**Kick-off: VTOL fixed-wing drone**

Our research group maps coast and forest from field stations that have no runway. We need a drone that takes off and lands vertically and cruises on a fixed wing. We will build 40 a year for our own experiments, so people here must be able to open it, change its equipment and repair it with hand tools.

What it must do:

- Carry a 2 kg payload that looks straight down through a clear opening of at least 50 mm. The payload takes 12 V at 2 A and a serial data line.
- Hover for six minutes per flight, drawing 3.4 kW. The stations' chargers serve 44.4 V battery sets.
- Cruise for at least one hour at about 90 km/h.
- Stay under 25 kg at take-off, the limit of our operating permit.

What it must fit:

- The shelter door limits the span to 3.1 m.
- For the van it must come apart into sections no longer than 1.7 m.

What it must stand:

- Flight loads of 4 g, which put 80 N on the payload's seat.
- Landings of up to 3 g on rough grass.
- Outdoor use from -20 to 45 °C, in light rain.

Safety: a person beside the aircraft must be able to cut all propulsion from outside, without the autopilot and without reaching through a propeller's disc.

The layout, the source of cruise power, the materials, the processes and the suppliers are open. Please come back with the main alternatives you weighed, and say plainly where a target is missed or still has to be tested.

---

**What the brief means in newtons**

I enter 15 kg as the empty mass budget. My estimate for the airframe below is higher, about 18.5 kg with cables. With 1 kg of fuel and 2 kg of payload that is 21.5 kg, or 211 N. I size for 21.5 kg and check lift at the 25 kg limit. The parachute asked for below adds about 1 kg, which raises the loads by 5%.

**1. Separate lift and cruise drives**

Tilting rotors would save the dead weight of one drive, but each tilt bearing and its actuator would carry full rotor thrust. I fix four electric rotors for lift and add one pusher.

Cruise on batteries loses on mass. At 25 kg and an assumed lift-to-drag ratio of 8, drag is 31 N. At 25 m/s and 65% efficiency that takes 1.2 kW. An hour needs about 7 kg of packs at 164 Wh/kg, and the aircraft passes 25 kg. A 35 cc petrol engine and 1.3 litres of fuel do it for about 2.3 kg.

**2. Two booms around the pusher**

A single tail boom would run through the pusher's disc. A propeller in front would blow exhaust over the camera. So the engine sits behind the pod, and booms at 475 mm each side carry rotors and tail. The 457 mm pusher clears the rear rotors' discs by about 50 mm.

**3. Rotors that can lift it on a hot day**

- Each 533 mm rotor gives 93 N at 6,800 rpm. At 45 °C that falls with air density to 93 × 288/318 = 84 N. Four give 336 N against 245 N at 25 kg.
- The centre of mass lies an estimated 24 mm behind the rotors' middle, so a rear rotor hovers at 55 N. Its torque is about 2.6 × 55/93 = 1.5 N m; the motor is rated at 1.8.
- Each rotor leans 3° outward. Yaw moment per newton of thrust rises from 2.6/93 = 0.028 m by sin 3° × 0.68 = 0.036 m, so it more than doubles.
- Two 22.2 V, 12 Ah packs in series hold 533 Wh. Six minutes at 3.4 kW takes 340 Wh. The payload (24 W), the ignition (4 W) and the avionics with losses (about 7 W) run off the same packs, and take 39 Wh in a flight with one hour's cruise. Packs of 10 Ah would be 0.5 kg lighter, but with a parachute of 1 kg they would have to give 91% of their energy; these give 78%.

**4. A wing made of flats and rolled corners**

Moulded laminate would be lighter, but every skin needs a mould. For 40 aircraft I use 5052 aluminium sheet, 0.4 mm outboard and 0.5 mm in the centre, bonded to ribs. Sheet bends one way only, so the aerofoil is a chain of flats and rolled radii.

The area is about 0.92 m². At 25 m/s the wing needs a lift coefficient of 211/(383 × 0.92) = 0.60.

**5. Joints that make it fit the van**

One-piece booms would be 2.17 m long and a one-piece wing 2.8 m. Both break the 1.7 m limit.

- Outer wings slide on 21.9 mm spars into two 22 mm bushes 150 mm apart. At 4 g the root moment is 4 × 60 N × 0.40 m = 96 N m. Over a section modulus of 370 mm³ that is 259 MPa, about half the yield of 7075-T6. At the pod the centre spar takes 4 × (60 N × 0.87 m + 41 N × 0.23 m) = 246 N m over 650 mm³: 380 MPa, still below yield. A pin 130 mm behind the spar sets incidence, and one M3 screw locks it.
- Tail booms slide 90 mm onto ground joiners with tapered noses. Two M4 bolts hold each side. Connectors mate as the parts slide home.

**6. Booms with a cable hole in the worst place**

The booms are 40 × 0.9 mm 7075-T6 tube. Full thrust bends them with 93 N × 0.665 m = 62 N m at the front clamp. Close behind it, a 22 mm hole lets the leads in from the wing. The remaining section (12,300 mm⁴, 20.5 mm to the hole's edge) sees about 100 MPa before stress concentration. Three times that at the hole's edge stays below the yield of about 500; fatigue there has to be tested.

Motor controllers sit on aluminium carriers against the boom's wall, so the tube in the rotor's wash cools them.

**7. Keeping petrol away from sparks**

The tank stands in a drained cradle between two sealed plywood walls. The distribution block is screwed to 9 mm strips glued on the front one, so that no screw pierces it. Vent and drain end at the right rear leg, away from the exhaust. The engine hangs on four rubber mounts behind a 6 mm firewall.

The engine gives 2.8 N m at 8,000 rpm, or 2.3 kW, against the 1.2 kW cruise needs.

**8. Control surfaces that grow in the sun**

The nylon ailerons expand more than their aluminium wing, by an estimated 4 mm in hot sun. Each end has 3.5 mm of room, and the hinge lugs locate the middle.

With a hinge coefficient of 0.25, the elevator needs 383 Pa × 0.88 m × 0.06² m² × 0.25 = 0.3 N m. Its servo is rated at 0.4 and peaks at 1.1, through equal 18 mm arms.

**9. Two cut-offs on the pod's right side**

A loop plug breaks the lift current, and a toggle switch breaks the ignition. Both sit between the front and rear rotor discs. The plug is 350 mm behind the front disc.

**How the pieces are made**

- Pod tub and hatch: vacuum-formed ASA, 1.25 mm wall, the tub's sides drafted 3°.
- Nose, cowl, fins, control surfaces, pylons and fittings: powder-printed PA12, for double curves and built-in bosses without tools.
- Frames, floor and flat ribs: laser-cut plywood. Tabs on the three cross walls drop into slots in the floor. Longerons and the distribution block's strips: sawn spruce.
- Spars and booms: drawn 7075 tube, sawn. Outer spars and boom joiners are then ground to their sliding fit.
- Motor mounts, carriers and clamps: milled 6061. Rotor adapters: turned 6061.
- Leg bows: 5 mm 7075 sheet, cut, bent soft and hardened to T6.
- Bought: motors, rotors, controllers, engine, servos, batteries, avionics, connectors and fasteners.

**Order of assembly**

1. Bond floor, walls, longerons and firewall into a frame, and the frame into the tub.
2. Fit nose, switches, legs, boards, engine, tank and avionics, then saddle and cowl.
3. Build the centre wing, bolt it on with four M5 screws, and clamp on the front booms.
4. Load the batteries, then slide on the tail.
5. Slide on the outer wings, close the hatch and fit the propellers. The arming plug goes in last.

For service, eight screws free the hatch. A front controller draws out of the boom's front end once the cap, the carrier's screw and the mount's bolts are off. The tank comes out only with the centre wing off.

**Check against the brief**

| Target | Verdict |
|---|---|
| 2 kg, 50 mm view, 12 V and data | View, supply and data met: 56 mm port, 12 V 2 A socket; for the seat see 4 g |
| Six minutes' hover at 3.4 kW, 44.4 V | To be tested, above all at -20 °C; 71% of pack energy by calculation at 3.4 kW. I estimate the draw at 3.5 kW, and at 3.8 kW with a parachute of 1 kg, both above the brief's 3.4; the share is then 73% or 78%. So the draw is a likely miss: take-off mass must fall to about 21 kg, or you must allow more power, which I have still to ask. The 7.4 V servo battery needs its own charger |
| One hour at 90 km/h | To be tested; estimated 1.5 h |
| Under 25 kg | Estimated 21.5 kg, or 22.5 kg with the parachute; to be weighed with it |
| Span 3.1 m | Met: 2.8 m |
| Sections to 1.7 m | Met: the longest is 1.51 m, front rotors turned along the booms |
| 4 g in flight | To be tested; the spar passes by calculation, the bonded joints need a load test, and so does the payload's plywood seat, at 80 N |
| 3 g landing | To be tested; a rear leg sees 76 N × 3 × 164 mm / 117 mm³ = 320 MPa in bending, and some twist. One rear foot landing alone could see twice that, past yield, so stronger legs must be worked out |
| -20 to 45 °C, light rain | To be tested; lift at 45 °C passes by calculation; the nylon cowl's heat, 16 mm from a 300 °C silencer, must be measured |
| Cut-off from outside | Met: plug and switch lie 350 and 300 mm behind the front disc |
| Hand tools, 40 a year | Partly met: screwed, strapped and taped units change with hand tools, among them the distribution block and the satellite antenna, which glue would make hard to replace; the airspeed probes, the wing and boom connectors and the airframe's joints are glued. These probes and connectors must be screwed in instead, at a little more mass. How has still to be worked out: a probe carries air, so no screw may cross it; the wing connectors meet across a 1 mm gap, too narrow for a flange; the boom connectors must still float; a damaged airframe section is swapped whole at its screws, so spares must be built |

Trade-offs, and what stays open:

- The empty mass is about 3.5 kg over my own budget, the price of sheet metal, nylon and the 12 Ah packs.
- Four rotors cannot hold a hover if one fails, and one servo drives the whole elevator. The aircraft must get a parachute, out of the 3.5 kg left under 25 kg, and its release must also cut the rotors and the engine. Room for it under the hatch has still to be found; a drop test must show the lowest height at which it works, and hovers below that must stay clear of people.
- With the payload and both packs out, the aircraft tips back on a slope of 5 to 7° (estimate), so the packs are changed one at a time. The rear feet must move aft until it stands with both out on the stations' steepest ground; the added twist in the legs has to be worked out, and the petrol vent and drain on the right one must still end clear of the exhaust.
- The longer whip antenna ends 18 mm above the ground and bends aside in a hard landing. The shorter one hangs 56 mm from the camera port's centre, so a lens that looks more than about 20° to that side will see it. Both must be moved.
- The engine rocks on its mounts near 3,000 rpm (estimate), between idle and cruise. The throttle must pass that speed quickly, and the engine's travel has to be measured.
- The leg bends, at five thicknesses, are tighter than handbooks advise for 7075-T6, so they must be made before hardening, and must be inspected for cracks.

The model that follows doesn't yet have the parachute, the moved feet and antennas, the stronger legs or the screws for probes and connectors. All of these hold up its release.

design.py (build123d, millimetres) builds the pieces and their assembly, and ends with product, the parts list, where each made piece names the folder of its shop programs. Its other words: bodies: what moves as one, the first standing still; joins: how the copies of a body hold; joints: a tree, each at 0 in the pose drawn; loops: pins that close a linkage; cables: drawn only; order: each copy with the way it comes from, and how far; show: about six seconds of the product at work; carries: the load of its use; yearly: how many are made in a year; spec: the ratings, loads, sizes and flows of such a product; drives: what moves each axis; tools: tool points with their payload; balances: it walks, flies, swims or balances. Part 1 of 5:

FILE: design.py
"""Twin-boom VTOL fixed-wing drone: four electric lift rotors and a petrol pusher.

x points aft, y to the right wing, z up. The origin lies on the floor, amid the four rotors.
"""
import functools
import math

from build123d import *


# ---------------------------------------------------------------- fits
BOND = 0.18  # glue line
SEAT = 0.08  # between curved faces that are bolted together
CLEAR = {2: 2.4, 3: 3.4, 4: 4.5, 5: 5.5, 6: 6.6}  # clearance holes
INSERT_L = 8  # heat-set inserts, in a hole of d + 1
WOOD_INSERT_D, WOOD_INSERT_L, WOOD_PILOT = 6.5, 6, 5.5  # self-tapping M4 inserts
PILOT = {2.2: 1.7, 2.9: 2.3}  # for tapping screws
PLY, RIB_T = 4, 3  # plywood of the pod's frame, and of ribs and trays

# ---------------------------------------------------------------- aerofoils and control surfaces
SKIN, CENTRE_SKIN = 0.4, 0.5
NOSE_R, NOSE_LAP, SKIN_START = 10, 12, 2  # the leading edge's legs and the skins' front edges, from the end of the nose radius
CHIN_SLOPE, CHIN_R, KINK_R, WALL_R, WALL_SHORT = 10, 25, 12, 1.4, 2.5
WING_TOP = [(30, 26, 19, 30), (17, 48, 28, 60), (8, 72, 41, 120), (1, 114, 62, 250)]  # slope of a flat, its end at root and tip, the radius behind it
BACK_SLOPE, BACK_R, REAR_SLOPE, RIB_TAIL = -4.5, 250, -8.5, 36  # the top's last two flats; how far the centre ribs pass the box
SHELL = 1.0  # printed walls
HINGE_HALF = 9  # half the thickness of wing, tailplane and fins at their rear wall
FLANK = 0.028  # slope of their flat flanks
HINGE_GAP, FLAP_CHORD, FLAP_NOSE, EDGE_HALF = 10, 60, 8.5, 1.25  # wall to hinge, hinge to edge, nose radius, edge
HINGE_PIN, NOTCH, LUG_R, LUG_NECK = 2, 3.5, 5.5, 9
BUSH_D, BUSH_L, BUSH_BORE, BUSH_SEAT = 4, 3, 2.04, 4.1  # bronze bushes, bonded with the hinge pin in them
AILERON_SEGMENT, ELEVATOR_SEGMENT = 280, 296  # three to a surface, to suit the printer
END_SHORT = 2  # off each end segment: room for the nylon to grow in its aluminium wing when hot

# ---------------------------------------------------------------- wing
SPAN, WING_X, WING_Z = 2800, -65, 424  # leading edge and chord plane
CENTRE_HALF, JOINT_GAP, TIP_CAP, DIHEDRAL = 512, 1, 30, 1.2
PANEL = SPAN / 2 - CENTRE_HALF - JOINT_GAP - TIP_CAP
ROOT_BOX, TIP_BOX, TIP_LEAD = 300, 174, 32  # leading edge to rear wall; set-back of the tip
AILERON_SWEEP = math.degrees(math.atan((ROOT_BOX - TIP_LEAD - TIP_BOX) / PANEL))
AILERON_Y, ROOT_FLANGE, SPIGOT, SPIGOT_WALL = 429, 4, 14, 1.3
SPAR_X, SPAR_Z, SPAR_D, SPAR_WALL = 105, 13, 28, 1.2
OUTER_SPAR_D, OUTER_SPAR_BORE, OUTER_SPAR_L, STUB_L, SPAR_NOSE = 21.9, 19.6, 580, 170, (0.7, 4)  # ground from tube 22 x 1.2; the taper at its end
SPAR_BUSH_D, SPAR_BUSH_BORE, SPAR_BUSH_L, SPAR_BUSH_LEAD_IN, SPAR_BUSH_PITCH = 25.4, 22, 14, 1.2, 150  # two a side, bonded on a mandrel
PIN_X, PIN_Z, PIN_SOCKET_D, PIN_SOCKET_WALL = 235, 3, 12, 1
PIN_D, PIN_L, PIN_OUT, LOCK_SEAT = 9.8, 66, 50, 11  # incidence pin and the seat of its screw
LOOM_X, LOOM_Z, LOOM_WAY, WING_PLUG_X, WING_PLUG_D = 76, 4, (21, 18), 205, 12  # cable way ahead of the spar, and the aileron's connector
COLLAR_X, COLLAR_L, COLLAR_W, COLLAR_WALL = 31, 58, 18, 1.2  # where the wing's loom drops into the pod
CENTRE_RIBS_Y = (144, 242, 340)
AILERON_JOINT = AILERON_SEGMENT / 2 * math.cos(math.radians(AILERON_SWEEP))
PANEL_RIBS_Y = (150, AILERON_Y - AILERON_JOINT, AILERON_Y + AILERON_JOINT, 715)  # the middle two carry hinges
WING_BOLTS_X, WING_BOLT_Y, WING_BOLT_SEAT = (-10, 205), 45, 6
MAST_X, MAST_D, MAST_WALL, MAST_FOOT, MAST_TOP, MAST_SCREW, GNSS_H = -38, 30, 1, 452, 552, 6, 60  # the antenna's screw lies this far below the mast's top

# ---------------------------------------------------------------- booms and lift drives
BOOM_Y, BOOM_Z, BOOM_D, BOOM_WALL = 475, 380, 40, 0.9
BOOM_R, BOOM_BORE = BOOM_D / 2, BOOM_D - 2 * BOOM_WALL
BOOM_NOSE, BOOM_JOINT, BOOM_END, NOSE_CAP_L, TAIL_CAP_L = -826, 418, 1300, 12, 30
PLUG_D, SLIDE_D = BOOM_BORE - 0.2, BOOM_BORE - 0.6  # what is bonded in a boom, and what slides in it
DRAWN_UP = (BOOM_BORE - SLIDE_D) / 2 - 0.05  # screws draw a sliding piece against the top of the bore
SADDLE_R = BOOM_R + 0.03  # of what sits on a boom
SLEEVE_D, SLEEVE_L, COUPLING_BOLTS, COUPLING_FIT, COUPLING_CLEAR = 43, 84, (14, 32), 4.1, 4.3
SLEEVE_BORE, SHROUD_BORE, SHROUD_PAST, SLEEVE_EDGE = 40.2, 41, 1, 0.3  # bonded on the tail boom, clear over the front boom
JOINER_D, JOINER_BORE, JOINER_L, JOINER_NOSE, JOINER_TIP_D = 37.9, 36, 180, 12, 30  # ground from tube 38 x 1
BOOM_PLUG_D, BOOM_PLUG_L, BOOM_PLUG_GAP = 22, 20, 1.5  # the tail's connector, at the joiner's end
CAP_SCREW_DEEP = 8  # behind the boom's front end
PYLON_NOSE, PYLON_TAIL, PYLON_HALF = -130, 245, 17
CLAMPS_X, CLAMP_BOLT_Y, CLAMP_W, CLAMP_HALF, CLAMP_T, CLAMP_EAR, CLAMP_SLIT = (-15, 205), 29, 16, 35, 4, 6, 1.5
PYLON_HOLE, PYLON_BORE = 22, 18
ROTOR_X, ROTOR_CANT = 680, 3  # each rotor leans outward, so that its thrust helps its torque in yaw
MOUNT_W, MOUNT_R, MOUNT_FOOT, MOUNT_TOP = 34, 6, 14, 33  # heights above the boom's axis
MOUNT_PLAN = [(-33, 8), (-16, MOUNT_W / 2), (16, MOUNT_W / 2), (38, 9)]  # half its outline, aft from the motor's axis
MOUNT_BOLTS_X, MOUNT_EYES_X, MOTOR_SCREW_SEAT, MOTOR_SCREW_HEAD = (-26, 12), (-14, 0), 26, 8
LEAD_X, LEAD_D, LEAD_BORE = 29, 12, 9  # the phase leads' way, under a notch of the motor's base
CARRIER_X, CARRIER_W, CARRIER_Z, CARRIER_SCREW_X = (-114, 19), 22, 14.5, -109  # its ends, width and underside
POST_D, POST_SEAT, POST_SLEEVE_D, POST_SLEEVE_WALL, HEAD_BORE = 11, -9, 6, 0.8, 8.5  # posts that take the fins' bolts inside a boom
MOTOR_D, MOTOR_H, MOTOR_PCD, BELL_PCD, MOTOR_SHAFT = 87, 28, 32, 31, 10  # 8110 outrunner: 4 x M4 below, 4 x M3 above
ADAPTER_D, ADAPTER_T, STEM_D, STEM_H, STUD_D, STUD_H = 38, 4, 22, 18, 6, 46
HUB_D, HUB_T, HUB_PITCH, HUB_PLATE_T = 30, 8, 15, 2  # rotor hub: 2 x M3
ROTOR_D, ROTOR_PITCH = 533, 203  # 21 x 8 inches
ROTOR_ANGLES = (-22, 20, -28, 108)  # front left, front right, rear left, rear right
ESC_L, ESC_W, ESC_H, ESC_X, ESC_PITCH, ESC_SEAT = 64, 22, 13, -72, 44, 8

# ---------------------------------------------------------------- tail
TAIL_X, TAIL_BOX, TAIL_HALF = 1080, 150, 446
TAIL_SPAR_X, TAIL_SPAR_D, TAIL_SPAR_WALL, TAIL_SPAR_PAST = 1125, 14, 0.8, 12
TAIL_PEG_X, TAIL_PEG_D, TAIL_PEG_IN = 1209, 6.8, 6  # sets the tailplane's incidence
TAIL_RIBS_Y, TAIL_LOOM_X, TAIL_LOOM_D = (ELEVATOR_SEGMENT / 2, 300), 1160, 9
FIN_X, FIN_SWEEP, FIN_FOOT, FIN_CAP, FIN_TOP = 1067, 29.5, 14, 288, 302  # heights above the boom's axis
RUDDER_X, RUDDER_SWEEP, RUDDER_FOOT, RUDDER_TOP, RUDDER_GAP, RUDDER_SERVO_Z = 1220, 20, 28, 283, 3, 88
FIN_BOLTS_X, FIN_HOLE, FIN_RIBS_Z = (TAIL_SPAR_X, 1195), 12, (165, 225)
PROBE_X, PROBE_Z, PROBE_D, PROBE_L = 1175, 293, 4, 85

# ---------------------------------------------------------------- servo linkage, about its hinge
ROD_L, ARM_L, ARM_Y, ARM_T, HORN_T, BALL_D, BALL_L = 55, 18, -18, 2.5, 3, 4.8, 4.5
BALL_Y = ARM_Y - 2.5
SERVO_X, SERVO_L, SERVO_T, SERVO_Y0, SERVO_Y1 = -62, 30, 10, -12, 22  # thin-wing servo, 30 x 10 case
SERVO_LUGS, SERVO_LUG_T = [(SERVO_X + k * 18.5, 5) for k in (-1, 1)], 1.5
COVER, COVER_R, COVER_SCREWS, COVER_T, FRAME = 50, 4, 41, 1.4, 62
FLANK_ANGLE = math.degrees(math.atan(FLANK))
FLANK_Z = -(HINGE_HALF - HINGE_GAP * FLANK) * math.cos(math.atan(FLANK))

# ---------------------------------------------------------------- pod
NOSE_X, NOSE_Z, NOSE_JOINT, FULL_X, HATCH_END, TAPER_X, POD_END = -708, 278, -560, -395, -71, 220, 297
BELLY_Z, SEAM_Z, TOP_Z, POD_HALF, END_HALF, POD_CORNER, POD_DRAFT = 236, 358, 447, 110, 100, 36, 3
POD_WALL = 1.25
FLOOR_Z = BELLY_Z + POD_WALL + BOND
DECK_Z = FLOOR_Z + PLY
FLOOR_HALF, BULKHEAD_TOP, FIREWALL_T, TAB_Y, TAB_W = 66, 402, 6, 45, 24
BULKHEAD_X, FUEL_WALLS_X = -358, (-24, 215)  # the two walls close the tank's bay
LONGERON_FOOT, LONGERON_TOP, LONGERON_DEEP, HATCH_SCREWS_X, HATCH_SCREW_Z = 350, 378, 9.6, (-375, -240, -110), 367
RAIL_SCREW_X, NOSE_RING, LIP_L, LIP_PLAY, SEAL_T, SEAL_GAP, NOSE_SEAL_T = -535, 3, 11, 0.3, 2, 1.4, 0.5  # the hatch's front screws, lips and foam seals
STRIP_L, STRIP_W, STRIP_T, STRIP_R = 124, 14, 1, 860  # backs the hatch's seam where the pod's side is curved
COWL_END, COWL_HALF, COWL_TOP, COWL_SHOULDER, COWL_LIP = 500, 46, 398, 340, 272
COWL_SCREWS = [(k * y, z) for y, z in ((62, 286), (72, 372)) for k in (-1, 1)]
SCOOP_X, SCOOP_Z, DUCT_X, DUCT_HALF, DUCT_END_Z, DUCT_TOP = 424, 216, 433, 38, 238, 302  # the cooling air's way under and past the cylinder
LEGS = {"Front": (-485, 8), "Rear": (187, 33)}  # place on the belly, rake of the feet
LEG_T, LEG_R, LEG_ANGLE, HIP_Y, FOOT_Y = 5, 25, 53, 86, 230
LEG_SEAT_W, LEG_TOP_W, LEG_FOOT_W, LEG_BOLTS = 44, 28, 20, (26, 84)
FOOT_D, FOOT_T, FOOT_H, FOOT_SOLE = 60, 3, 17, 5
WHIPS = {"Control": (-262, -45, 134), "Telemetry": (-128, -45, 216)}  # x, y, length
AERIAL_X, AERIAL_HOLE = 170, 5  # the receiver's second aerial hangs from the left boom; in the right one the hole is a drain
SMA_D, SMA_NUT_T = 6.35, 1.6  # SMA bulkhead thread, 1/4-36
RANGER_X, RANGER_PITCH = -58, 50
BUTTON_X, BUTTON_Z, BUTTON_D = -55, 295, 12

# ---------------------------------------------------------------- inside the pod
PACK_L, PACK_W, PACK_H, PACK_X, PACK_PLAY, PACK_SLIDE = 170, 65, 72, -515, 3, 51  # the packs slide forward into the nose
TRAY_H, TRAY_T, TRAY_LIP, TRAY_NUT_Z, STRAP_X, STRAP_W, STRAP_T = 12, 2, 3, 3, -521, 25, 1.5
SERVO_PACK_L, SERVO_PACK_H, SERVO_PACK_T, SERVO_PACK_Z, PANEL_HALF = 88, 34, 17, 313, 56  # on the bulkhead's panel
FUSE_AT, SENSOR_AT, TAP_FUSE_AT, BLOCK_Z = (-28, 272), (30, 272), (-40, 289.5), 344  # y and z on that panel; the block is on the front fuel wall
FUSE, SENSOR, TAP_FUSE, BLOCK = (48, 22, 18), (34, 22, 16), (24, 12, 14), (84, 44, 22)  # width, height, depth
BLOCK_PITCH, BLOCK_EAR_Z, BLOCK_EAR_T, BLOCK_STRIP = 96, 14, 2, (10, 30, 9)  # the block's ears, above its middle, and the strips that take their screws
ARMING_X, ARMING_Z, ARMING_PITCH, SWITCH_X, SWITCH_Z, SWITCH_PANEL = -62, 314, 36, -112, 335, (-128, -42, 288, 346)  # through the pod's right side
BUFFER_D, BUFFER_H, BUFFER_PLATE, BUFFER_STUD = 15, 15, 1.5, 10
PAYLOAD_X, PAYLOAD_L, PAYLOAD_W, PAYLOAD_PITCH = -266, 166, 130, (136, 100)
PORT, PORT_D, WINDOW_D, WINDOW_T = (-280, 8), 56, 66, 2  # a camera looks down here
BOARD_X, BOARD_L, BOARD_W, BOARD_T, BOARD_CORNER, BOARD_PITCH, SPACER_H, PILLAR_H = -133, 80, 110, 1.6, 3, (70, 100), 12, 40
TANK_X, TANK_L, TANK_W, TANK_H, TANK_EDGE, CRADLE_FOOT, CRADLE_T, CRADLE_H = 78, 150, 110, 88, 10, 2, 1.4, 15
TANK_Z = DECK_Z + CRADLE_FOOT + CRADLE_T
TANK_BUNG_Z, TANK_NIPPLES = 58, {"feed": (-6, -4), "fill": (6, -4), "vent": (0, 7)}
FILLER_X, FILLER_Z, FILLER_D, AIR_HOLES, AIR_D = 185, 336, 8, [(0, 336), (198, 284)], 12  # in the pod's right side
VENT, DRIP, HOSE_D = (160, 44), (159, 20), 4  # the tank's vent and the cradle's drain leave the belly
CLIP_BORE, CLIP_H = 18, 12
CLIPS = [(-290, 300, -1), (-205, 300, -1), (-290, 300, 1), (-190, 300, 1), (96, 322, -1)]  # x, z and side of the cable clips
AVIONICS_Z = DECK_Z + SPACER_H + BOARD_T + PILLAR_H
AUTOPILOT_L, AUTOPILOT_W, AUTOPILOT_H, PAD_T, SOCKETS, SOCKET_PITCH = 85, 45, 17, 4, 7, (9, 18)
RADIO_Y, RECEIVER_Y = 46, -44
IGNITION, IGNITION_Z, IGNITION_PITCH = (40, 24, 54), 266, 52  # it is let through the firewall from behind

# ---------------------------------------------------------------- cruise drive
THRUST_Z, ENGINE_X, DRIVE_X = 335, 425, 537  # crank axis, mounting face, propeller seat
PUSHER_D, PUSHER_PITCH, PUSHER_HUB_D, PUSHER_HUB_T, PUSHER_PCD, PUSHER_PILOT = 457, 254, 44, 20, 27, 10  # 18 x 10 inches
ENGINE_BOLTS, LUG_T, BUFFER_PITCH, PLATE_W, PLATE_T, STANDOFF_D = (60, 48), 4, 76, 94, 3, 10
ENGINE_BUFFER_D, ENGINE_BUFFER_PLATE, ENGINE_BUFFER_STUD = 20, 2, 18  # rubber mounts with M6 studs
PLATE_X = POD_END + BUFFER_H
STANDOFF_L = ENGINE_X - PLATE_X - PLATE_T
CYLINDER_X, STUB_X, STUB_Y, STUB_D, STUB_END = 462, 387, 25, 14, 170
THROTTLE_X, THROTTLE_Z, BRACKET_SCREWS = 408, 347, [(-6, -4), (16, -4)]
BAFFLE_T, BAFFLE_R, BAFFLE_NOSE, BAFFLE_EAR, BAFFLE_WING, BAFFLE_WING_END, BAFFLE_DROP = 1, 1, 402, 12, 414, 426, 54

UP, DOWN = (Align.CENTER, Align.CENTER, Align.MIN), (Align.CENTER, Align.CENTER, Align.MAX)
CUT, KEEP = Mode.SUBTRACT, Mode.INTERSECT
SIDES = (-1, 1)  # left, right


def sin(a):
    return math.sin(math.radians(a))


def cos(a):
    return math.cos(math.radians(a))


def tan(a):
    return math.tan(math.radians(a))


def grid(a, b, x=0, y=0):
    """The corners of an a by b pattern about x, y."""
    return [(x + i * a / 2, y + j * b / 2) for i in SIDES for j in SIDES]


def circle_of(d):
    """Four places on a bolt circle, on the diagonals."""
    return grid(d * cos(45), d * cos(45))


def across(y, x=0):
    """A rib's plane at y: u runs aft from x, v up."""
    return Plane((x, y, 0), x_dir=(1, 0, 0), z_dir=(0, -1, 0))


def outline(runs):
    """A face inside a closed chain of runs: two points are a line, three an arc, four a Bezier curve."""
    kinds = {2: Edge.make_line, 3: Edge.make_three_point_arc, 4: Edge.make_bezier}
    return Face(Wire([kinds[len(run)](*run) for run in runs]))


def lofted(sections, ruled=False):
    return Solid.make_loft([s.outer_wire() for s in sections], ruled)


def mirrored(piece):
    with BuildPart() as other:
        add(piece.mirror(Plane.XZ))
    return other.part


# ================================================================ aerofoils
# A line is a row of corners x, z, radius that runs clockwise round a section: forward below, aft above.
def headings(line):
    return [Vector(b[0] - a[0], b[1] - a[1]).normalized() for a, b in zip(line, line[1:])]


def inward(heading):
    return Vector(heading.Y, -heading.X)


def set_in(line, inset):
    """The line that lies inset further in."""
    ways, rows = headings(line), []
    for (x, z, r), a, b in zip(line, ways[:1] + ways, ways + ways[-1:]):
        shift = (inward(a) + inward(b)) * inset / (1 + a.dot(b))
        rows.append((x + shift.X, z + shift.Y, r and max(r + inset * math.copysign(1, a.cross(b).Z), 0)))
    return rows


def rolled(line):
    """The flats and arcs along a line."""
    ways, runs, here = headings(line), [], Vector(line[0][:2])
    for (x, z, r), a, b in zip(line[1:], ways, ways[1:]):
        reach = math.copysign(r, -a.cross(b).Z)
        centre = Vector(x, z) - a * r * tan(a.get_angle(b) / 2) + inward(a) * reach
        arc = [centre - inward(way) * reach for way in (a, (a + b).normalized(), b)]
        runs += [[here, arc[0]]] + [arc] * bool(r)
        here = arc[-1]
    return runs + [[here, Vector(line[-1][:2])]]


def meet(a, slope_a, b, slope_b):
    """Where the flats through two points cross."""
    x = (b[1] - a[1] + a[0] * tan(slope_a) - b[0] * tan(slope_b)) / (tan(slope_a) - tan(slope_b))
    return x, a[1] + (x - a[0]) * tan(slope_a)


def behind_nose(slope, along):
    """A point of the flat that leaves the nose at this slope: above the chord if it rises."""
    return NOSE_R * (1 - abs(sin(slope))) + along * cos(slope), math.copysign(NOSE_R * cos(slope), slope) + along * sin(slope), 0


class Foil:
    """A section of flats and rolled corners with its nose at the origin. Share: how far out along the wing's taper; without it the section is symmetric."""

    def __init__(self, box, skin, share=None, sweep=0):
        self.box, self.skin, self.lap, self.sweep = box, skin, skin + BOND, sweep
        self.flank = math.degrees(math.atan(FLANK * cos(sweep)))
        self.chin = meet(behind_nose(-CHIN_SLOPE, 0), -CHIN_SLOPE, (box, -HINGE_HALF), self.flank) + (CHIN_R,)
        self.rise, self.top = CHIN_SLOPE, [(self.chin[0], -self.chin[1], CHIN_R)]
        if share is not None:
            self.rise, self.top = WING_TOP[0][0], [behind_nose(WING_TOP[0][0], 0)]
            for slope, root, tip, r in WING_TOP:
                x = root + (tip - root) * share
                self.top.append((x, self.top[-1][1] + (x - self.top[-1][0]) * tan(slope), r))
            self.top = self.top[1:] + [meet(self.top[-1], BACK_SLOPE, (box, HINGE_HALF), REAR_SLOPE) + (BACK_R,)]
        self.nose = meet(behind_nose(self.rise, 0), self.rise, self.chin, -CHIN_SLOPE) + (NOSE_R,)

    def wall(self, ahead=0):
        """Foot and top of the rear wall, or of a wall ahead of it."""
        x, (a, b, _) = self.box - ahead, self.top[-1]
        return (x, -HINGE_HALF - ahead * tan(self.flank), WALL_R), (x, HINGE_HALF + ahead * (b - HINGE_HALF) / (self.box - a), WALL_R)

    def closed(self, under, over, inset=0, long=1, fat=1):
        """The face inside the section, whose rear the corners under and over give."""
        middle = (under[0][0], 0, 0)
        runs = rolled(set_in([middle, *under, self.chin, self.nose, *self.top, *over, middle], inset))
        return outline([[(p.X * long, p.Y * fat) for p in run] for run in [[runs[-1][0], runs[0][1]], *runs[1:-1]]])

    def inside(self, wall=0, **how):
        """A rib's outline, or the room within a spigot's wall."""
        foot, top = self.wall(self.lap)
        return self.closed([foot], [top], self.lap + wall, **how)

    def whole(self, **how):
        """The outside, carried on to the trailing edge of the control surface."""
        edge = self.box + (HINGE_GAP + FLAP_CHORD) / cos(self.sweep)
        return self.closed([(edge, -EDGE_HALF, 0), (self.box, -HINGE_HALF, 0)], [(self.box, HINGE_HALF, 0), (edge, EDGE_HALF, 0)], **how)

    def upper_rear(self):
        return [self.wall()[1], (self.box, WALL_SHORT - HINGE_HALF, 0)]

    def lower_rear(self):
        return [(self.box - self.lap, HINGE_HALF - WALL_SHORT, 0), self.wall(self.lap)[0]]

    def nose_line(self, leg=NOSE_LAP):
        return set_in([behind_nose(-CHIN_SLOPE, leg), self.nose, behind_nose(self.rise, leg)], -self.lap)

    def line(self, side):
        """The outside of the upper skin (1), the lower (-1), or the leading edge (0), which laps over both. The rear wall is two flanges, lapped."""
        if side > 0:
            return [behind_nose(self.rise, SKIN_START), *self.top, *self.upper_rear()]
        return [*self.lower_rear(), self.chin, behind_nose(-CHIN_SLOPE, SKIN_START)] if side else self.nose_line()

    def band(self, side):
        outer, inner = rolled(self.line(side)), rolled(set_in(self.line(side), self.skin))
        return outline([*outer, [outer[-1][-1], inner[-1][-1]], *[run[::-1] for run in inner[::-1]], [inner[0][0], outer[0][0]]])

    def on_skin(self, side, x, y):
        """The plane of a skin at a point of the plan."""
        line = self.line(side)
        (a, b), way = next((row[:2], way) for row, after, way in zip(line, line[1:], headings(line)) if (row[0] - x) * (after[0] - x) < 0)
        return Plane((x, y, b + (x - a) * way.Y / way.X), x_dir=(way.X, 0, way.Y), z_dir=(-way.Y, 0, way.X))


class CentreFoil(Foil):
    """It has no control surface: its skins run on, and lap at the trailing edge."""

    def edge(self, side):
        half = self.skin + BOND / 2
        return [(self.box + (HINGE_HALF - half) / tan(-REAR_SLOPE), side * half, KINK_R), (self.box + HINGE_GAP + FLAP_CHORD, side * half, 0)]

    def upper_rear(self):
        return self.edge(1)

    def lower_rear(self):
        return [*self.edge(-1)[::-1], (self.box, -HINGE_HALF, KINK_R)]

    def inside(self):
        x, half = self.box + RIB_TAIL, HINGE_HALF + RIB_TAIL * tan(REAR_SLOPE)
        return self.closed([(x, -half, 0), self.lower_rear()[-1]], [(x, half, 0)], self.lap)

    def seat(self):
        """The faces that saddle."""
        runs = rolled(set_in(self.nose_line(NOSE_LAP + 0.5), -SEAT))
        return [self.closed(self.lower_rear(), self.upper_rear(), -SEAT), outline([*runs, [runs[-1][-1], runs[0][0]]])]


CENTRE_FOIL, TAIL_FOIL = CentreFoil(ROOT_BOX, CENTRE_SKIN, 0), Foil(TAIL_BOX, SKIN)


def panel_foil(y):
    """Section of the outer wing, y from its root."""
    return Foil(ROOT_BOX + (TIP_BOX - ROOT_BOX) * y / PANEL, SKIN, y / PANEL, AILERON_SWEEP)


def panel_plane(y):
    return across(y, TIP_LEAD * y / PANEL)


def panel_body(y0, y1, section, *how):
    """Ruled from edge to edge. Section is the method of Foil that gives the face."""
    ends = [panel_plane(y) * section(panel_foil(y), *how) for y in (y0, y1)]
    return Solid(Shell(ends + [Face.make_surface_from_curves(a, b) for a, b in zip(*(end.edges() for end in ends))]))


def straight_body(y0, y1, face):
    return Solid.extrude(across(y0) * face, (0, y1 - y0, 0))


def rudder_x(z):
    return RUDDER_X + (z - BOOM_R) * tan(RUDDER_SWEEP)


def fin_foil(box, inset=0, tail=False, fat=1):
    """Symmetric, and flat behind the first quarter; with a tail it runs on to the rudder's trailing edge."""
    slope, wall = FLANK * cos(RUDDER_SWEEP), box if tail else box - inset - 0.4
    end = (wall, HINGE_HALF + slope * (box - wall) - inset)
    x, h = 0.25 * box, HINGE_HALF + 0.75 * slope * box - inset
    edge = box + (HINGE_GAP + FLAP_CHORD) / cos(RUDDER_SWEEP)
    runs = [[(inset, 0), (inset, 0.6 * h - 0.6 * inset), (0.4 * x, h + 0.6 * slope * x), (x, h)], [(x, h), end]]
    runs += [[end, (edge, EDGE_HALF)], [(edge, EDGE_HALF), (edge + 0.1, 0)]] if tail else [[end, (box - inset, 0)]]
    return outline([[(u, fat * v) for u, v in run] for run in runs] + [[(u, -fat * v) for u, v in run[::-1]] for run in runs[::-1]])


def fin_section(z, back=0, **how):
    lead = FIN_X + (z - BOOM_R) * tan(FIN_SWEEP) + back
    return Pos(lead, 0, z) * fin_foil(rudder_x(z) - HINGE_GAP / cos(RUDDER_SWEEP) - lead, **how)


# ================================================================ lines of the pod
def pod_station(x, inset=0):
    """Half width, belly, seam and top of the pod at x."""
    def swell(until, power):
        run = min((x - NOSE_X - inset) / (until - NOSE_X - inset), 1)
        return (1 - (1 - run) ** power) ** (1 / power)
    taper = (POD_HALF - END_HALF) * (max(x - TAPER_X, 0) / (POD_END - TAPER_X)) ** 2
    return ((POD_HALF - inset) * swell(FULL_X, 2) - taper, NOSE_Z - (NOSE_Z - BELLY_Z - inset) * swell(NOSE_JOINT - 5, 2),
            NOSE_Z + (SEAM_Z - NOSE_Z) * swell(NOSE_JOINT - 5, 1.5), NOSE_Z + (TOP_Z - NOSE_Z - inset) * swell(FULL_X, 1.9))


def hull(half, belly, seam, top, inset=0, side=0, skirt=0):
    """A section with flat belly, round bilges, drafted sides and an elliptic top; or only what lies above (side 1) or below the seam (-1)."""
    r = POD_CORNER * math.tanh(0.8 * (half + inset) / POD_CORNER) - inset if half > 20 else 0.7 * half
    flat = half - (seam - belly) * tan(POD_DRAFT) - r * tan(45 - POD_DRAFT / 2)
    bilge = [(flat + r * sin(a), belly + r - r * cos(a)) for a in (0, 45, 90 - POD_DRAFT)]
    lower = [bilge, [bilge[-1], (half, seam)]]
    upper = [[(half, seam), (half, seam + 0.55 * (top - seam)), (0.55 * half, top), (0, top)]]
    lip = (half + skirt * tan(POD_DRAFT), seam - side * skirt)
    right = {0: lower + upper, -1: lower + [[(half, seam), lip]] * bool(skirt), 1: [[lip, (half, seam)]] * bool(skirt) + upper}[side]
    left = [[(-y, z) for y, z in run[::-1]] for run in right[::-1]]
    roof = [[right[-1][-1], left[0][0]]] if side < 0 else []
    return outline(right + roof + left + [[left[-1][-1], right[0][0]]])


def pod_section(x, inset=0, **how):
    return Plane.YZ.offset(x) * hull(*pod_station(x, inset), inset, **how)


def pod_body(x0, x1, inset=0, **how):
    """The pod between two stations: lofted where it tapers, straight between."""
    ends = [x0, *(x for x in (FULL_X, TAPER_X) if x0 < x < x1), x1]
    with BuildPart() as body:
        for a, b in zip(ends, ends[1:]):
            if a >= FULL_X and b <= TAPER_X:
                extrude(pod_section(a, inset, **how), amount=b - a, dir=(1, 0, 0))
            else:
                loft([pod_section(a + (b - a) * k / 5, inset, **how) for k in range(6)])
    return body.part


def nose_body(inset=0, end=NOSE_JOINT):
    tip = NOSE_X + inset + 0.4
    return lofted([pod_section(tip + (end - tip) * (k / 11) ** 2.1, inset) for k in range(12)])


def cowl_body(inset=0):
    start, end = POD_END - bool(inset), COWL_END - inset
    sections = []
    for k in range(6):
        x = start + (end - start) * k / 5
        f = (x - POD_END) / (COWL_END - POD_END)
        half = END_HALF - (END_HALF - COWL_HALF) * (0.6 * f + 0.4 * abs(f) ** 3)
        sections.append(Plane.YZ.offset(x) * hull(half - inset, BELLY_Z + 8 * f ** 4 + inset, SEAM_Z, TOP_Z - inset, inset))
    return lofted(sections)


# ================================================================ frames of reference
WING = Pos(WING_X, 0, WING_Z)
PANELS = [Pos(WING_X, s * (CENTRE_HALF + JOINT_GAP), WING_Z + SPAR_Z) * Rot(s * DIHEDRAL, 0, 0) * Pos(0, 0, -SPAR_Z) for s in SIDES]
BOOMS = [Pos(0, s * BOOM_Y, BOOM_Z) for s in SIDES]
TAILPLANE = Pos(TAIL_X, 0, BOOM_Z)
ALONG_X, ALONG_Y, FLIP = Rot(0, 90, 0), Rot(-90, 0, 0), Rot(180, 0, 0)
AILERON_X = ROOT_BOX - AILERON_Y * tan(AILERON_SWEEP) + HINGE_GAP / cos(AILERON_SWEEP)
# A hinge's frame has y along the hinge, x aft, and the servo cover on its -z side.
AILERON_HINGE = {s: Pos(AILERON_X, s * AILERON_Y, 0) * Rot(0, 0, s * AILERON_SWEEP) for s in SIDES}
ELEVATOR_HINGE = Pos(TAIL_BOX + HINGE_GAP, 0, 0)
RUDDER_HINGE = {s: Plane((rudder_x(RUDDER_SERVO_Z), 0, RUDDER_SERVO_Z), x_dir=(cos(RUDDER_SWEEP), 0, -sin(RUDDER_SWEEP)), z_dir=(0, s, 0)).location for s in SIDES}
ON_FLANK = Rot(0, -FLANK_ANGLE, 0)
HINGES = [*(p * AILERON_HINGE[s] for p, s in zip(PANELS, SIDES)), TAILPLANE * ELEVATOR_HINGE, *(b * RUDDER_HINGE[s] for b, s in zip(BOOMS, SIDES))]
LINKAGES = [h * ON_FLANK for h in HINGES] + [Pos(THROTTLE_X, 0, THROTTLE_Z)]
CANTS = {s: Rot(-s * ROTOR_CANT, 0, 0) for s in SIDES}
MOUNTS = [Pos(x, s * BOOM_Y, BOOM_Z) * CANTS[s] for x in (-ROTOR_X, ROTOR_X) for s in SIDES]
MOTORS = [m * Pos(0, 0, MOUNT_TOP) for m in MOUNTS]
BELLS = [m * Rot(0, 0, a) for m, a in zip(MOTORS, ROTOR_ANGLES)]
ROTOR_HANDS = (-1, 1, 1, -1)  # 1: anticlockwise from above
ENGINE = Pos(ENGINE_X, 0, THRUST_Z)


# ================================================================ pod
def dome_half(z, inset=0, x=0):
    """Half the pod's width at a height above the seam."""
    return pod_section(x, inset, side=1).intersect(Axis((x, 0, z), (0, 1, 0)))[0].length / 2


def on_side(x, z, side):
    """A place on the pod's flank, with its z pointing out."""
    if z < SEAM_Z:
        return Pos(x, side * (POD_HALF - (SEAM_Z - z) * tan(POD_DRAFT)), z) * Rot(-side * (90 + POD_DRAFT), 0, 0)
    normal = ((dome_half(z, x=x - 1) - dome_half(z, x=x + 1)) / 2, side, (dome_half(z - 1, x=x) - dome_half(z + 1, x=x)) / 2)
    return Plane((x, side * dome_half(z, x=x), z), x_dir=(1, -side * normal[0], 0), z_dir=normal).location


LEG_HOLES = [p for x, _ in LEGS.values() for p in grid(*LEG_BOLTS, x)]
PAYLOAD_HOLES, BOARD_HOLES = grid(*PAYLOAD_PITCH, PAYLOAD_X), grid(*BOARD_PITCH, BOARD_X)
RANGER_HOLES = [(RANGER_X + s * RANGER_PITCH / 2, 0) for s in SIDES]
BELLY_HOLES = ([(p, CLEAR[4]) for p in LEG_HOLES + [VENT, DRIP]] + [(p, CLEAR[3]) for p in BOARD_HOLES + RANGER_HOLES]
               + [((x, y), 6.5) for x, y, _ in WHIPS.values()] + [((RANGER_X, 0), 8)])
DRAINS = [(-545, 0), (260, 0)]
TUB_HOLES = BELLY_HOLES + [(p, CLEAR[4]) for p in DRAINS] + [(p, 12) for p in PAYLOAD_HOLES]  # the payload mounts' nuts bear on the floor
BUTTON, FILLER, ARMING, SWITCH = on_side(BUTTON_X, BUTTON_Z, -1), on_side(FILLER_X, FILLER_Z, 1), on_side(ARMING_X, ARMING_Z, 1), on_side(SWITCH_X, SWITCH_Z, 1)
ARMING_D, SWITCH_D = 24, 6
ARMING_SCREWS = [ARMING * Pos(0, k * ARMING_PITCH / 2, 0) for k in SIDES]
PANEL_HOLES = [(ARMING, ARMING_D + 0.5), (SWITCH, SWITCH_D + 0.2), *[(place, CLEAR[3]) for place in ARMING_SCREWS]]
SIDE_HOLES = [(BUTTON, BUTTON_D + 0.2), (FILLER, FILLER_D + 0.2), *PANEL_HOLES, *[(on_side(x, z, 1), AIR_D) for x, z in AIR_HOLES]]
RAIL_SCREWS = [on_side(RAIL_SCREW_X, HATCH_SCREW_Z, s) for s in SIDES]
LONGERON_SCREWS = [on_side(x, HATCH_SCREW_Z, s) for s in SIDES for x in HATCH_SCREWS_X]
HATCH_SCREWS, LIP = LONGERON_SCREWS + RAIL_SCREWS, POD_WALL + LIP_PLAY


def dome_band(x0, x1, inset, thick, foot):
    """A strip round the inside of the pod's top, down to the height foot."""
    with BuildPart() as band:
        add(pod_body(x0, x1, inset, side=1))
        add(pod_body(x0 - 1, x1 + 1, inset + thick, side=1, skirt=2), mode=CUT)
        with Locations((x0, 0, foot)):
            Box(400, 400, 100, align=DOWN, mode=CUT)
    return band.part


def make_nose_cone():
    with BuildPart() as rails:  # they take the hatch's front screws
        add(pod_body(NOSE_JOINT + 8, FULL_X, LIP + 0.05))
        add(pod_body(NOSE_JOINT + 7, FULL_X, LIP + NOSE_RING + 0.3), mode=CUT)
        with Locations((RAIL_SCREW_X + 14, 0, LONGERON_FOOT - 10)):
            Box(60, 400, 36, align=(Align.MAX, Align.CENTER, Align.MIN), mode=KEEP)
    with BuildPart() as nose:
        add(nose_body())
        add(nose_body(POD_WALL, NOSE_JOINT - 5), mode=CUT)
        loft([pod_section(NOSE_JOINT + d, LIP) for d in (-1, 10)])  # lip inside tub and hatch
        loft([pod_section(NOSE_JOINT + d, LIP + NOSE_RING) for d in (-6, 11)], mode=CUT)
        add(rails.part)
        with Locations(*[place * Pos(0, 0, -LIP - 0.6) for place in RAIL_SCREWS]):
            Cylinder(5, INSERT_L + 0.5, align=DOWN)
            Cylinder(2.5, 30, mode=CUT)
    return nose.part


def make_seam_strip():
    """Rolled up from the origin, along x."""
    with BuildPart() as strip:
        with BuildSketch(Plane.YZ):
            Rectangle(STRIP_W, STRIP_T, align=(Align.CENTER, Align.MIN))
        revolve(axis=Axis((0, 0, STRIP_R), (0, -1, 0)), revolution_arc=math.degrees(STRIP_L / STRIP_R))
    return strip.part


def make_nose_seal():
    return dome_band(NOSE_JOINT + 2, NOSE_JOINT + 7, LIP - NOSE_SEAL_T, NOSE_SEAL_T, LONGERON_TOP - 4)


def make_hatch_seal():
    return dome_band(HATCH_END - LIP_L + 1, HATCH_END - 2, POD_WALL + SEAL_GAP - SEAL_T, SEAL_T, LONGERON_TOP + 1)


def make_tub():
    with BuildPart() as tub:
        add(pod_body(NOSE_JOINT + BOND, POD_END - BOND, side=-1))
        with Locations((0, 0, SEAM_Z - BOND)):
            Box(2000, 400, 10, align=UP, mode=CUT)
        add(pod_body(NOSE_JOINT - 1, POD_END + 1, POD_WALL, side=-1, skirt=2), mode=CUT)
        with BuildSketch(Plane.XY.offset(BELLY_Z - 1)):
            for place, d in TUB_HOLES + [(PORT, PORT_D)]:
                with Locations(place):
                    Circle(d / 2)
        extrude(amount=6, mode=CUT)
        for place, d in SIDE_HOLES:
            with Locations(place):
                Cylinder(d / 2, 10, mode=CUT)
    return tub.part


def make_window():
    with BuildPart() as window:
        Cylinder(WINDOW_D / 2, WINDOW_T, align=UP)
    return window.part


def make_switch_panel():
    """Flat, about the arming socket; it backs the pod's side."""
    x0, x1, z0, z1 = SWITCH_PANEL
    with BuildPart() as panel:
        with BuildSketch():
            with Locations(((x0 + x1) / 2 - ARMING_X, ARMING_Z - (z0 + z1) / 2)):
                RectangleRounded(x1 - x0, z1 - z0, 8)
            for place, d in PANEL_HOLES:
                with Locations(tuple((ARMING.inverse() * place).position)[:2]):
                    Circle(d / 2, mode=CUT)
        extrude(amount=RIB_T)
    return panel.part


def make_hatch():
    with BuildPart() as hatch:
        add(pod_body(NOSE_JOINT + 0.6, HATCH_END - 0.6, side=1))
        with Locations((0, 0, SEAM_Z + BOND)):
            Box(2000, 400, 10, align=DOWN, mode=CUT)
        add(pod_body(NOSE_JOINT - 1, HATCH_END + 1, POD_WALL, side=1, skirt=2), mode=CUT)
        with Locations(*HATCH_SCREWS):
            Cylinder(CLEAR[4] / 2, 10, mode=CUT)
    return hatch.part


def wing_underside(x):
    """Height of the centre wing's flat flank at x."""
    return WING_Z - HINGE_HALF - FLANK * (WING_X + ROOT_BOX - x)


WING_BOLTS = [(x, s * WING_BOLT_Y) for x in WING_BOLTS_X for s in SIDES]


def wing_seat(y0, y1):
    return [WING * straight_body(y0, y1, face) for face in CENTRE_FOIL.seat()]


def wing_insert_z(x):
    return wing_underside(x) - 0.6


def make_wing_saddle():
    """Top of the pod under the wing. Its two beams are bonded to the bulkheads and take the wing bolts."""
    deck = WING * straight_body(-130, 130, CENTRE_FOIL.closed(CENTRE_FOIL.lower_rear(), CENTRE_FOIL.upper_rear(), -2.1))
    with BuildPart() as doubler:  # behind the longerons it stiffens the sides up to the firewall
        with Locations((TAPER_X + 1, 0, SEAM_Z - 5)):
            Box(POD_END - FIREWALL_T - BOND - TAPER_X - 1, 3 * POD_HALF, 45, align=(Align.MIN, Align.CENTER, Align.MIN))
        add(pod_body(TAPER_X, POD_END, POD_WALL + 1.8, side=1, skirt=8), mode=CUT)
    with BuildPart() as room:
        add(pod_body(HATCH_END - 1, POD_END + 1, POD_WALL, side=1, skirt=2))
        add(deck, mode=CUT)
        add(doubler.part, mode=CUT)
        for x in (FUEL_WALLS_X[0] + RIB_T + BOND + 1.5, FUEL_WALLS_X[1] - BOND - 1.5):
            with Locations((x, 0, BULKHEAD_TOP - 22)):
                Box(3, 3 * POD_HALF, 60, align=UP, mode=CUT)  # beam
        for x, y in WING_BOLTS:
            with Locations((x, y, BULKHEAD_TOP - 10)):
                Cylinder(8.5, 40, align=UP, mode=CUT)
        with Locations((HATCH_END, 0, WING_Z - 3.5)):
            Box(40, 300, 10, align=UP, mode=CUT)  # closes the top under the fairing
    with BuildPart() as lip:  # lies under the hatch's rear edge, and turns rain out over the top
        add(pod_body(HATCH_END - LIP_L, HATCH_END - 0.3, POD_WALL + SEAL_GAP, side=1))
        add(pod_body(HATCH_END - LIP_L - 1, HATCH_END - 1.8, 2 * POD_WALL + SEAL_GAP + 0.3, side=1), mode=CUT)
        with BuildPart():
            add(pod_body(HATCH_END - 0.4, HATCH_END + 2, POD_WALL / 2, side=1))
            with Locations((HATCH_END, 0, WING_Z - 3)):
                Box(10, 300, 100, align=UP, mode=CUT)
        with BuildPart(mode=CUT):
            add(pod_body(HATCH_END - 2, HATCH_END + 3, POD_WALL + 3.5, side=1))
            with Locations((HATCH_END, 0, WING_Z - 3.5)):
                Box(20, 300, 100, align=UP, mode=CUT)
        with Locations((HATCH_END, 0, LONGERON_TOP + 1)):
            Box(40, 300, 100, align=DOWN, mode=CUT)
    with BuildPart() as saddle:
        add(pod_body(HATCH_END, POD_END, side=1))
        add(room.part, mode=CUT)
        add(wing_seat(-140, 140), mode=CUT)
        with Locations((0, 0, WING_Z - 2)):
            Box(800, 400, 100, align=UP, mode=CUT)
        add(lip.part)
        with BuildSketch(Plane.XY.offset(BULKHEAD_TOP - 10)):
            with Locations((sum(WING_BOLTS_X) / 2 - 1, 0)):
                RectangleRounded(191, 146, 12)  # the tank lifts out here
            with Locations(((FUEL_WALLS_X[1] + POD_END) / 2 - 2, 0)):
                RectangleRounded(54, 110, 12)  # way to the firewall's nuts
            with Locations((WING_X + COLLAR_X - 1, 0)):
                RectangleRounded(COLLAR_W + 3, COLLAR_L + 3, 6)
        extrude(amount=40, mode=CUT)
        with Locations(*[(x, y, BULKHEAD_TOP) for x, y in WING_BOLTS]):
            Cylinder(3, 60, mode=CUT)
    return saddle.part


def make_wing_fairing():
    """Blends the pod into the wing's nose, and holds the mast."""
    with BuildPart() as fairing:
        add(pod_body(HATCH_END, MAST_X, side=1))
        with Locations((0, 0, WING_Z - 1.5)):
            Box(400, 400, 100, align=DOWN, mode=CUT)
        with Locations((MAST_X, 0, WING_Z)):
            Cylinder(MAST_D / 2 + 2.5, MAST_FOOT + 14 - WING_Z, align=UP)
        add(wing_seat(-140, 140), mode=CUT)
        with Locations((MAST_X, 0, MAST_FOOT)):
            Cylinder(MAST_D / 2 + 0.1, 20, align=UP, mode=CUT)
            Cylinder(4, 40, mode=CUT)
    return fairing.part


def make_cowl():
    with BuildPart() as room:
        add(cowl_body(POD_WALL))
        with BuildSketch(Plane.YZ.offset(POD_END - 2)):
            with Locations((0, SEAM_Z)):
                Rectangle(300, 300)
            with Locations((0, BELLY_Z + 10 + 150)):
                RectangleRounded(PLATE_W + 12, 300, 20, mode=CUT)
        extrude(amount=5, mode=CUT)  # leaves the flange
    with BuildPart() as cowl:
        add(cowl_body())
        add(room.part, mode=CUT)
        for half, rise, mode in ((DUCT_HALF + POD_WALL, 0, Mode.ADD), (DUCT_HALF, POD_WALL, CUT)):  # scoop, cheeks and outlet
            with BuildSketch(Plane.XZ):
                run = 4 * rise
                floor = [(x, SCOOP_Z + rise + (x - SCOOP_X) * (DUCT_END_Z - SCOOP_Z) / (COWL_END - SCOOP_X)) for x in (SCOOP_X - run, COWL_END + run)]
                Polygon(*floor, (COWL_END + run, DUCT_TOP + run), (DUCT_X - run, DUCT_TOP + run), (DUCT_X - run, BELLY_Z + 12), (SCOOP_X - run, BELLY_Z - 4), align=None)
            extrude(amount=half, both=True, mode=mode)
        with Locations((CYLINDER_X, 0, SCOOP_Z)):
            Cylinder(16, 30, align=UP, mode=CUT)  # way for the spark plug's cap
        with BuildSketch(Plane.XZ) as side:
            Polygon((POD_END - 9, COWL_TOP), (COWL_SHOULDER, COWL_TOP), (COWL_END - 10, COWL_LIP), (COWL_END + 30, COWL_LIP),
                    (COWL_END + 30, TOP_Z + 9), (POD_END - 9, TOP_Z + 9), align=None)
            fillet(side.vertices().filter_by_position(Axis.X, COWL_SHOULDER - 1, COWL_SHOULDER + 1), 50)
        extrude(amount=150, both=True, mode=CUT)
        with BuildSketch(Plane.XY.offset(BELLY_Z - 1)):
            with Locations((SCOOP_X, 0)):
                Rectangle(30, 2 * DUCT_HALF)
            with Locations((STUB_X, 0)):
                RectangleRounded(80, 112, 20)  # stands 16 clear of the silencer
        extrude(amount=20, mode=CUT)
        with BuildSketch(Plane.YZ.offset(POD_END - 1)):
            with Locations(*COWL_SCREWS):
                Circle(CLEAR[4] / 2)
        extrude(amount=5, mode=CUT)
    return cowl.part


def make_floor():
    x0, x1 = NOSE_JOINT + 12, POD_END - FIREWALL_T - BOND
    with BuildPart() as floor:
        with BuildSketch() as plan:
            edge = [(x0, FLOOR_HALF - 16), (FULL_X - 60, FLOOR_HALF), (TAPER_X + 20, FLOOR_HALF), (x1, FLOOR_HALF - 10)]
            Polygon(*[(x, -y) for x, y in edge], *edge[::-1], align=None)
            for x, thick in ((BULKHEAD_X, PLY), *[(x, RIB_T) for x in FUEL_WALLS_X]):
                with Locations(*[(x + thick / 2, s * TAB_Y) for s in SIDES]):
                    Rectangle(thick + 0.2, TAB_W + 0.2, mode=CUT)
            for x, length, width in ((-414, 84, 64), (PAYLOAD_X + 60, 54, 72), (BOARD_X, 66, 66), (TANK_X - 4, 124, 84)):
                with Locations((x, 0)):
                    RectangleRounded(length, width, 16, mode=CUT)
            for place, d in BELLY_HOLES + [(p, CLEAR[4]) for p in PAYLOAD_HOLES] + [(DRAINS[1], 10), (PORT, WINDOW_D + 4)]:
                with Locations(place):
                    Circle(d / 2, mode=CUT)
            with Locations((x0, 0)):
                Circle(10, mode=CUT)
        extrude(amount=PLY)
    return floor.part


def frame_outline(gap):
    """A bulkhead, flat, with u across the pod and v up; gap is left beside the floor."""
    wall = POD_WALL + BOND
    with BuildSketch() as frame:
        add(hull(*pod_station(0, wall), wall))
        with Locations((0, BULKHEAD_TOP)):
            Rectangle(300, 100, align=(Align.CENTER, Align.MIN), mode=CUT)
        with Locations((0, DECK_Z)):
            Rectangle(2 * (FLOOR_HALF + gap), 20, align=(Align.CENTER, Align.MAX), mode=CUT)
        with Locations(*[(s * TAB_Y, DECK_Z) for s in SIDES]):
            Rectangle(TAB_W, PLY - 0.4, align=(Align.CENTER, Align.MAX))
        for s in SIDES:
            (y0, z0), (y1, z1) = longeron_section()[0], longeron_section()[-1]
            Polygon(*[(s * y, z) for y, z in ((y0 - 0.1, z0 - 0.1), (150, z0 - 0.1), (150, z1 + 0.1), (y1 - 0.1, z1 + 0.1))][::s], align=None, mode=CUT)
    return frame.sketch


def make_bulkhead():
    """A ring; the panel in it bears the fuses, the current sensor and the servos' battery."""
    with BuildPart() as bulkhead:
        with BuildSketch():
            add(frame_outline(12))
            with Locations((0, (DECK_Z + BULKHEAD_TOP) / 2 + 2)):
                RectangleRounded(186, BULKHEAD_TOP - DECK_Z - 36, 40, mode=CUT)
            with Locations((0, SERVO_PACK_Z + SERVO_PACK_H / 2)):
                RectangleRounded(2 * PANEL_HALF, SERVO_PACK_Z + SERVO_PACK_H / 2 - DECK_Z - 2, 8, align=(Align.CENTER, Align.MAX))
            with Locations((0, SERVO_PACK_Z - SERVO_PACK_H / 2)):
                Rectangle(STRAP_W + 2, 3, align=(Align.CENTER, Align.MAX), mode=CUT)
        extrude(amount=PLY)
    return bulkhead.part


WALL_LEADS = tuple((on_side(*CLIPS[-1]) * Pos(0, 0, -POD_WALL - BOND - CLIP_H)).position)[1:]
WALL_WAYS = [[WALL_LEADS], [WALL_LEADS, (TANK_NIPPLES["feed"][0], TANK_Z + TANK_BUNG_Z + TANK_NIPPLES["feed"][1])]]


def make_fuel_wall(k):
    """Front (0) or rear wall of the tank's bay, sealed all round by its glue."""
    with BuildPart() as wall:
        with BuildSketch():
            add(frame_outline(BOND))
            with Locations(*WALL_WAYS[k]):
                Circle(WAY_D / 2, mode=CUT)
        extrude(amount=RIB_T)
    return wall.part


LONGERON_X0, LONGERON_X1 = FULL_X + 2, TAPER_X
BUFFERS = grid(BUFFER_PITCH, BUFFER_PITCH, 0, THRUST_Z)
WAY_D, FIREWALL_WAYS = 10, [(-10, 361), (10, 361)]  # fuel line, throttle lead
IGNITION_SCREWS = [(k * IGNITION_PITCH / 2, IGNITION_Z) for k in SIDES]

@functools.cache
def longeron_section():
    """Bevelled to lie in the pod's side across the seam; its back is square to the hatch screws."""
    wall, back = POD_WALL + BOND, Plane(on_side(0, HATCH_SCREW_Z, 1) * Pos(0, 0, -LONGERON_DEEP))
    inner = [(back.origin.Y - (z - back.origin.Z) * back.z_dir.Z / back.z_dir.Y, z) for z in (LONGERON_FOOT, LONGERON_TOP)]
    outer = [(POD_HALF - wall - (SEAM_Z - LONGERON_FOOT) * tan(POD_DRAFT), LONGERON_FOOT)]
    outer += [(dome_half(z, wall), z) for z in (SEAM_Z + 2, HATCH_SCREW_Z + 2, LONGERON_TOP)]
    return [(round(y, 2), z) for y, z in (inner[0], *outer, inner[1])]


def make_longeron(side):
    with BuildPart() as longeron:
        with BuildSketch(Plane.YZ.offset(LONGERON_X0)):
            Polygon(*[(side * y, z) for y, z in longeron_section()][::side], align=None)
        extrude(amount=LONGERON_X1 - LONGERON_X0)
        with Locations(*[on_side(x, HATCH_SCREW_Z, side) for x in HATCH_SCREWS_X]):
            Cylinder(WOOD_PILOT / 2, 30, mode=CUT)
    return longeron.part


def make_firewall():
    wall = POD_WALL + BOND
    with BuildPart() as firewall:
        with BuildSketch():
            add(hull(*pod_station(POD_END, wall), wall))
            with Locations((0, WING_Z - 6)):
                Rectangle(300, 100, align=(Align.CENTER, Align.MIN), mode=CUT)
            for places, d in ((BUFFERS, CLEAR[6]), (COWL_SCREWS, WOOD_PILOT), (FIREWALL_WAYS, WAY_D), (IGNITION_SCREWS, PILOT[2.9])):
                with Locations(*places):
                    Circle(d / 2, mode=CUT)
            with Locations((0, IGNITION_Z)):
                RectangleRounded(IGNITION[0] + 1, IGNITION[1] + 1, 3, mode=CUT)
        extrude(amount=FIREWALL_T)
    return firewall.part


LEG_MID_R = LEG_R + LEG_T / 2
HIP_FLAT = HIP_Y - LEG_MID_R * tan(LEG_ANGLE / 2)
LEG_SLANT = (FOOT_Y - HIP_Y) / cos(LEG_ANGLE) - LEG_MID_R * (tan(LEG_ANGLE / 2) + tan(45 - LEG_ANGLE / 2))
LEG_SHIN = BELLY_Z - LEG_T / 2 - (FOOT_Y - HIP_Y) * tan(LEG_ANGLE) - LEG_MID_R * tan(45 - LEG_ANGLE / 2) - FOOT_SOLE
LEG_SEAT = [(LEG_SEAT_W / 2, 0), (LEG_SEAT_W / 2, HIP_FLAT - 18), (LEG_TOP_W / 2, HIP_FLAT - 6), (LEG_TOP_W / 2, HIP_FLAT)]


def make_leg_bow(rake):
    """A spring bow with both legs; its top lies on z = 0."""
    hip = Axis((0, HIP_FLAT, -LEG_T - LEG_R), (-1, 0, 0))
    slant = Plane(Pos(hip.position) * Rot(-LEG_ANGLE, 0, 0) * Pos(0, 0, LEG_R))
    knee = Axis(slant.from_local_coords((0, LEG_SLANT, -LEG_R)), (-1, 0, 0))
    shin = Plane(Pos(knee.position) * Rot(-90, 0, 0) * Pos(rake, 0, LEG_R))
    with BuildPart() as bow:
        with BuildSketch(Plane.XY.offset(-LEG_T)):
            Polygon(*LEG_SEAT, *[(-x, y) for x, y in LEG_SEAT[::-1]], align=None)
        extrude(amount=LEG_T)
        revolve(bow.faces().sort_by(Axis.Y)[-1], hip, LEG_ANGLE)
        with BuildSketch(slant):
            Polygon((-LEG_TOP_W / 2, 0), (LEG_TOP_W / 2, 0), (rake + LEG_FOOT_W / 2, LEG_SLANT), (rake - LEG_FOOT_W / 2, LEG_SLANT), align=None)
        extrude(amount=LEG_T)
        revolve(bow.faces().sort_by(Axis(slant.origin, slant.y_dir))[-1], knee, 90 - LEG_ANGLE)
        with BuildSketch(shin):
            Rectangle(LEG_FOOT_W, LEG_SHIN, align=(Align.CENTER, Align.MIN))
        extrude(amount=LEG_T)
        mirror(about=Plane.XZ)
        with GridLocations(*LEG_BOLTS, 2, 2):
            Cylinder(CLEAR[4] / 2, 3 * LEG_T, mode=CUT)
    return bow.part


def make_foot():
    with BuildPart() as foot:
        Cylinder(FOOT_D / 2, FOOT_T, align=UP)
        fillet(foot.edges().filter_by(GeomType.CIRCLE), 1)
        with Locations((0, 0, FOOT_T)):
            Cone(FOOT_D / 2 - 4, 8, 3, align=UP)
        with BuildSketch(Plane.XY.offset(1)):
            RectangleRounded(LEG_FOOT_W + 7, LEG_T + 7, 4)
        extrude(amount=FOOT_H - 1)
        with Locations((0, 0, FOOT_SOLE)):
            Box(LEG_FOOT_W + 0.3, LEG_T + 0.3, FOOT_H, align=UP, mode=CUT)
    return foot.part


# ---------------------------------------------------------------- inside the pod
def make_battery_tray():
    """Stands on the floor and reaches into the nose; the front bow's bolts hold it by nuts in its feet."""
    length, width, feet = PACK_L + PACK_PLAY, 2 * PACK_W + PACK_PLAY, grid(*LEG_BOLTS, LEGS["Front"][0])
    with BuildPart() as tray:
        with BuildSketch(Plane.XY.offset(TRAY_H - TRAY_T)):
            with Locations((PACK_X, 0)):
                RectangleRounded(length + 2 * TRAY_T, width + 2 * TRAY_T, 3)
        extrude(amount=18)
        with Locations((PACK_X, 0, TRAY_H)):
            Box(length, width, 30, align=UP, mode=CUT)
        with Locations((PACK_X + length / 2, 0, TRAY_H + TRAY_LIP)):
            Box(20, width + 10, 30, align=UP, mode=CUT)  # the packs go in over this lip
        with Locations((STRAP_X, 0, TRAY_H - TRAY_T)):
            Box(STRAP_W + 2, width + 10, 30, align=UP, mode=CUT)  # the strap lies against the packs
        with Locations((STRAP_X, 0, TRAY_H - TRAY_T)):
            Box(STRAP_W + 4, 2 * PACK_W, TRAY_T, align=UP)
        with BuildSketch():
            with Locations(*feet):
                Circle(8)
            with Locations(*[(x, s * LEG_BOLTS[1] / 2) for x in (STRAP_X - 20, PACK_X + 75) for s in SIDES]):
                Circle(5)
        extrude(amount=TRAY_H - 1)
        with BuildSketch(Plane.XY.offset(TRAY_NUT_Z)):
            with Locations(*feet):
                RegularPolygon(3.7, 6, major_radius=False)
        extrude(amount=TRAY_H, mode=CUT)
        with Locations(*feet):
            Cylinder(CLEAR[4] / 2, 20, mode=CUT)
        with BuildSketch():
            with Locations((PACK_X + 45, 0)):
                RectangleRounded(64, 56, 8)
            with Locations((PACK_X - 55, -PACK_W / 2), (PACK_X - 55, PACK_W / 2)):
                RectangleRounded(36, 40, 8)
        extrude(amount=TRAY_H, mode=CUT)
    return tray.part


CRADLE_HALF = TANK_W / 2 + 0.3 + CRADLE_T
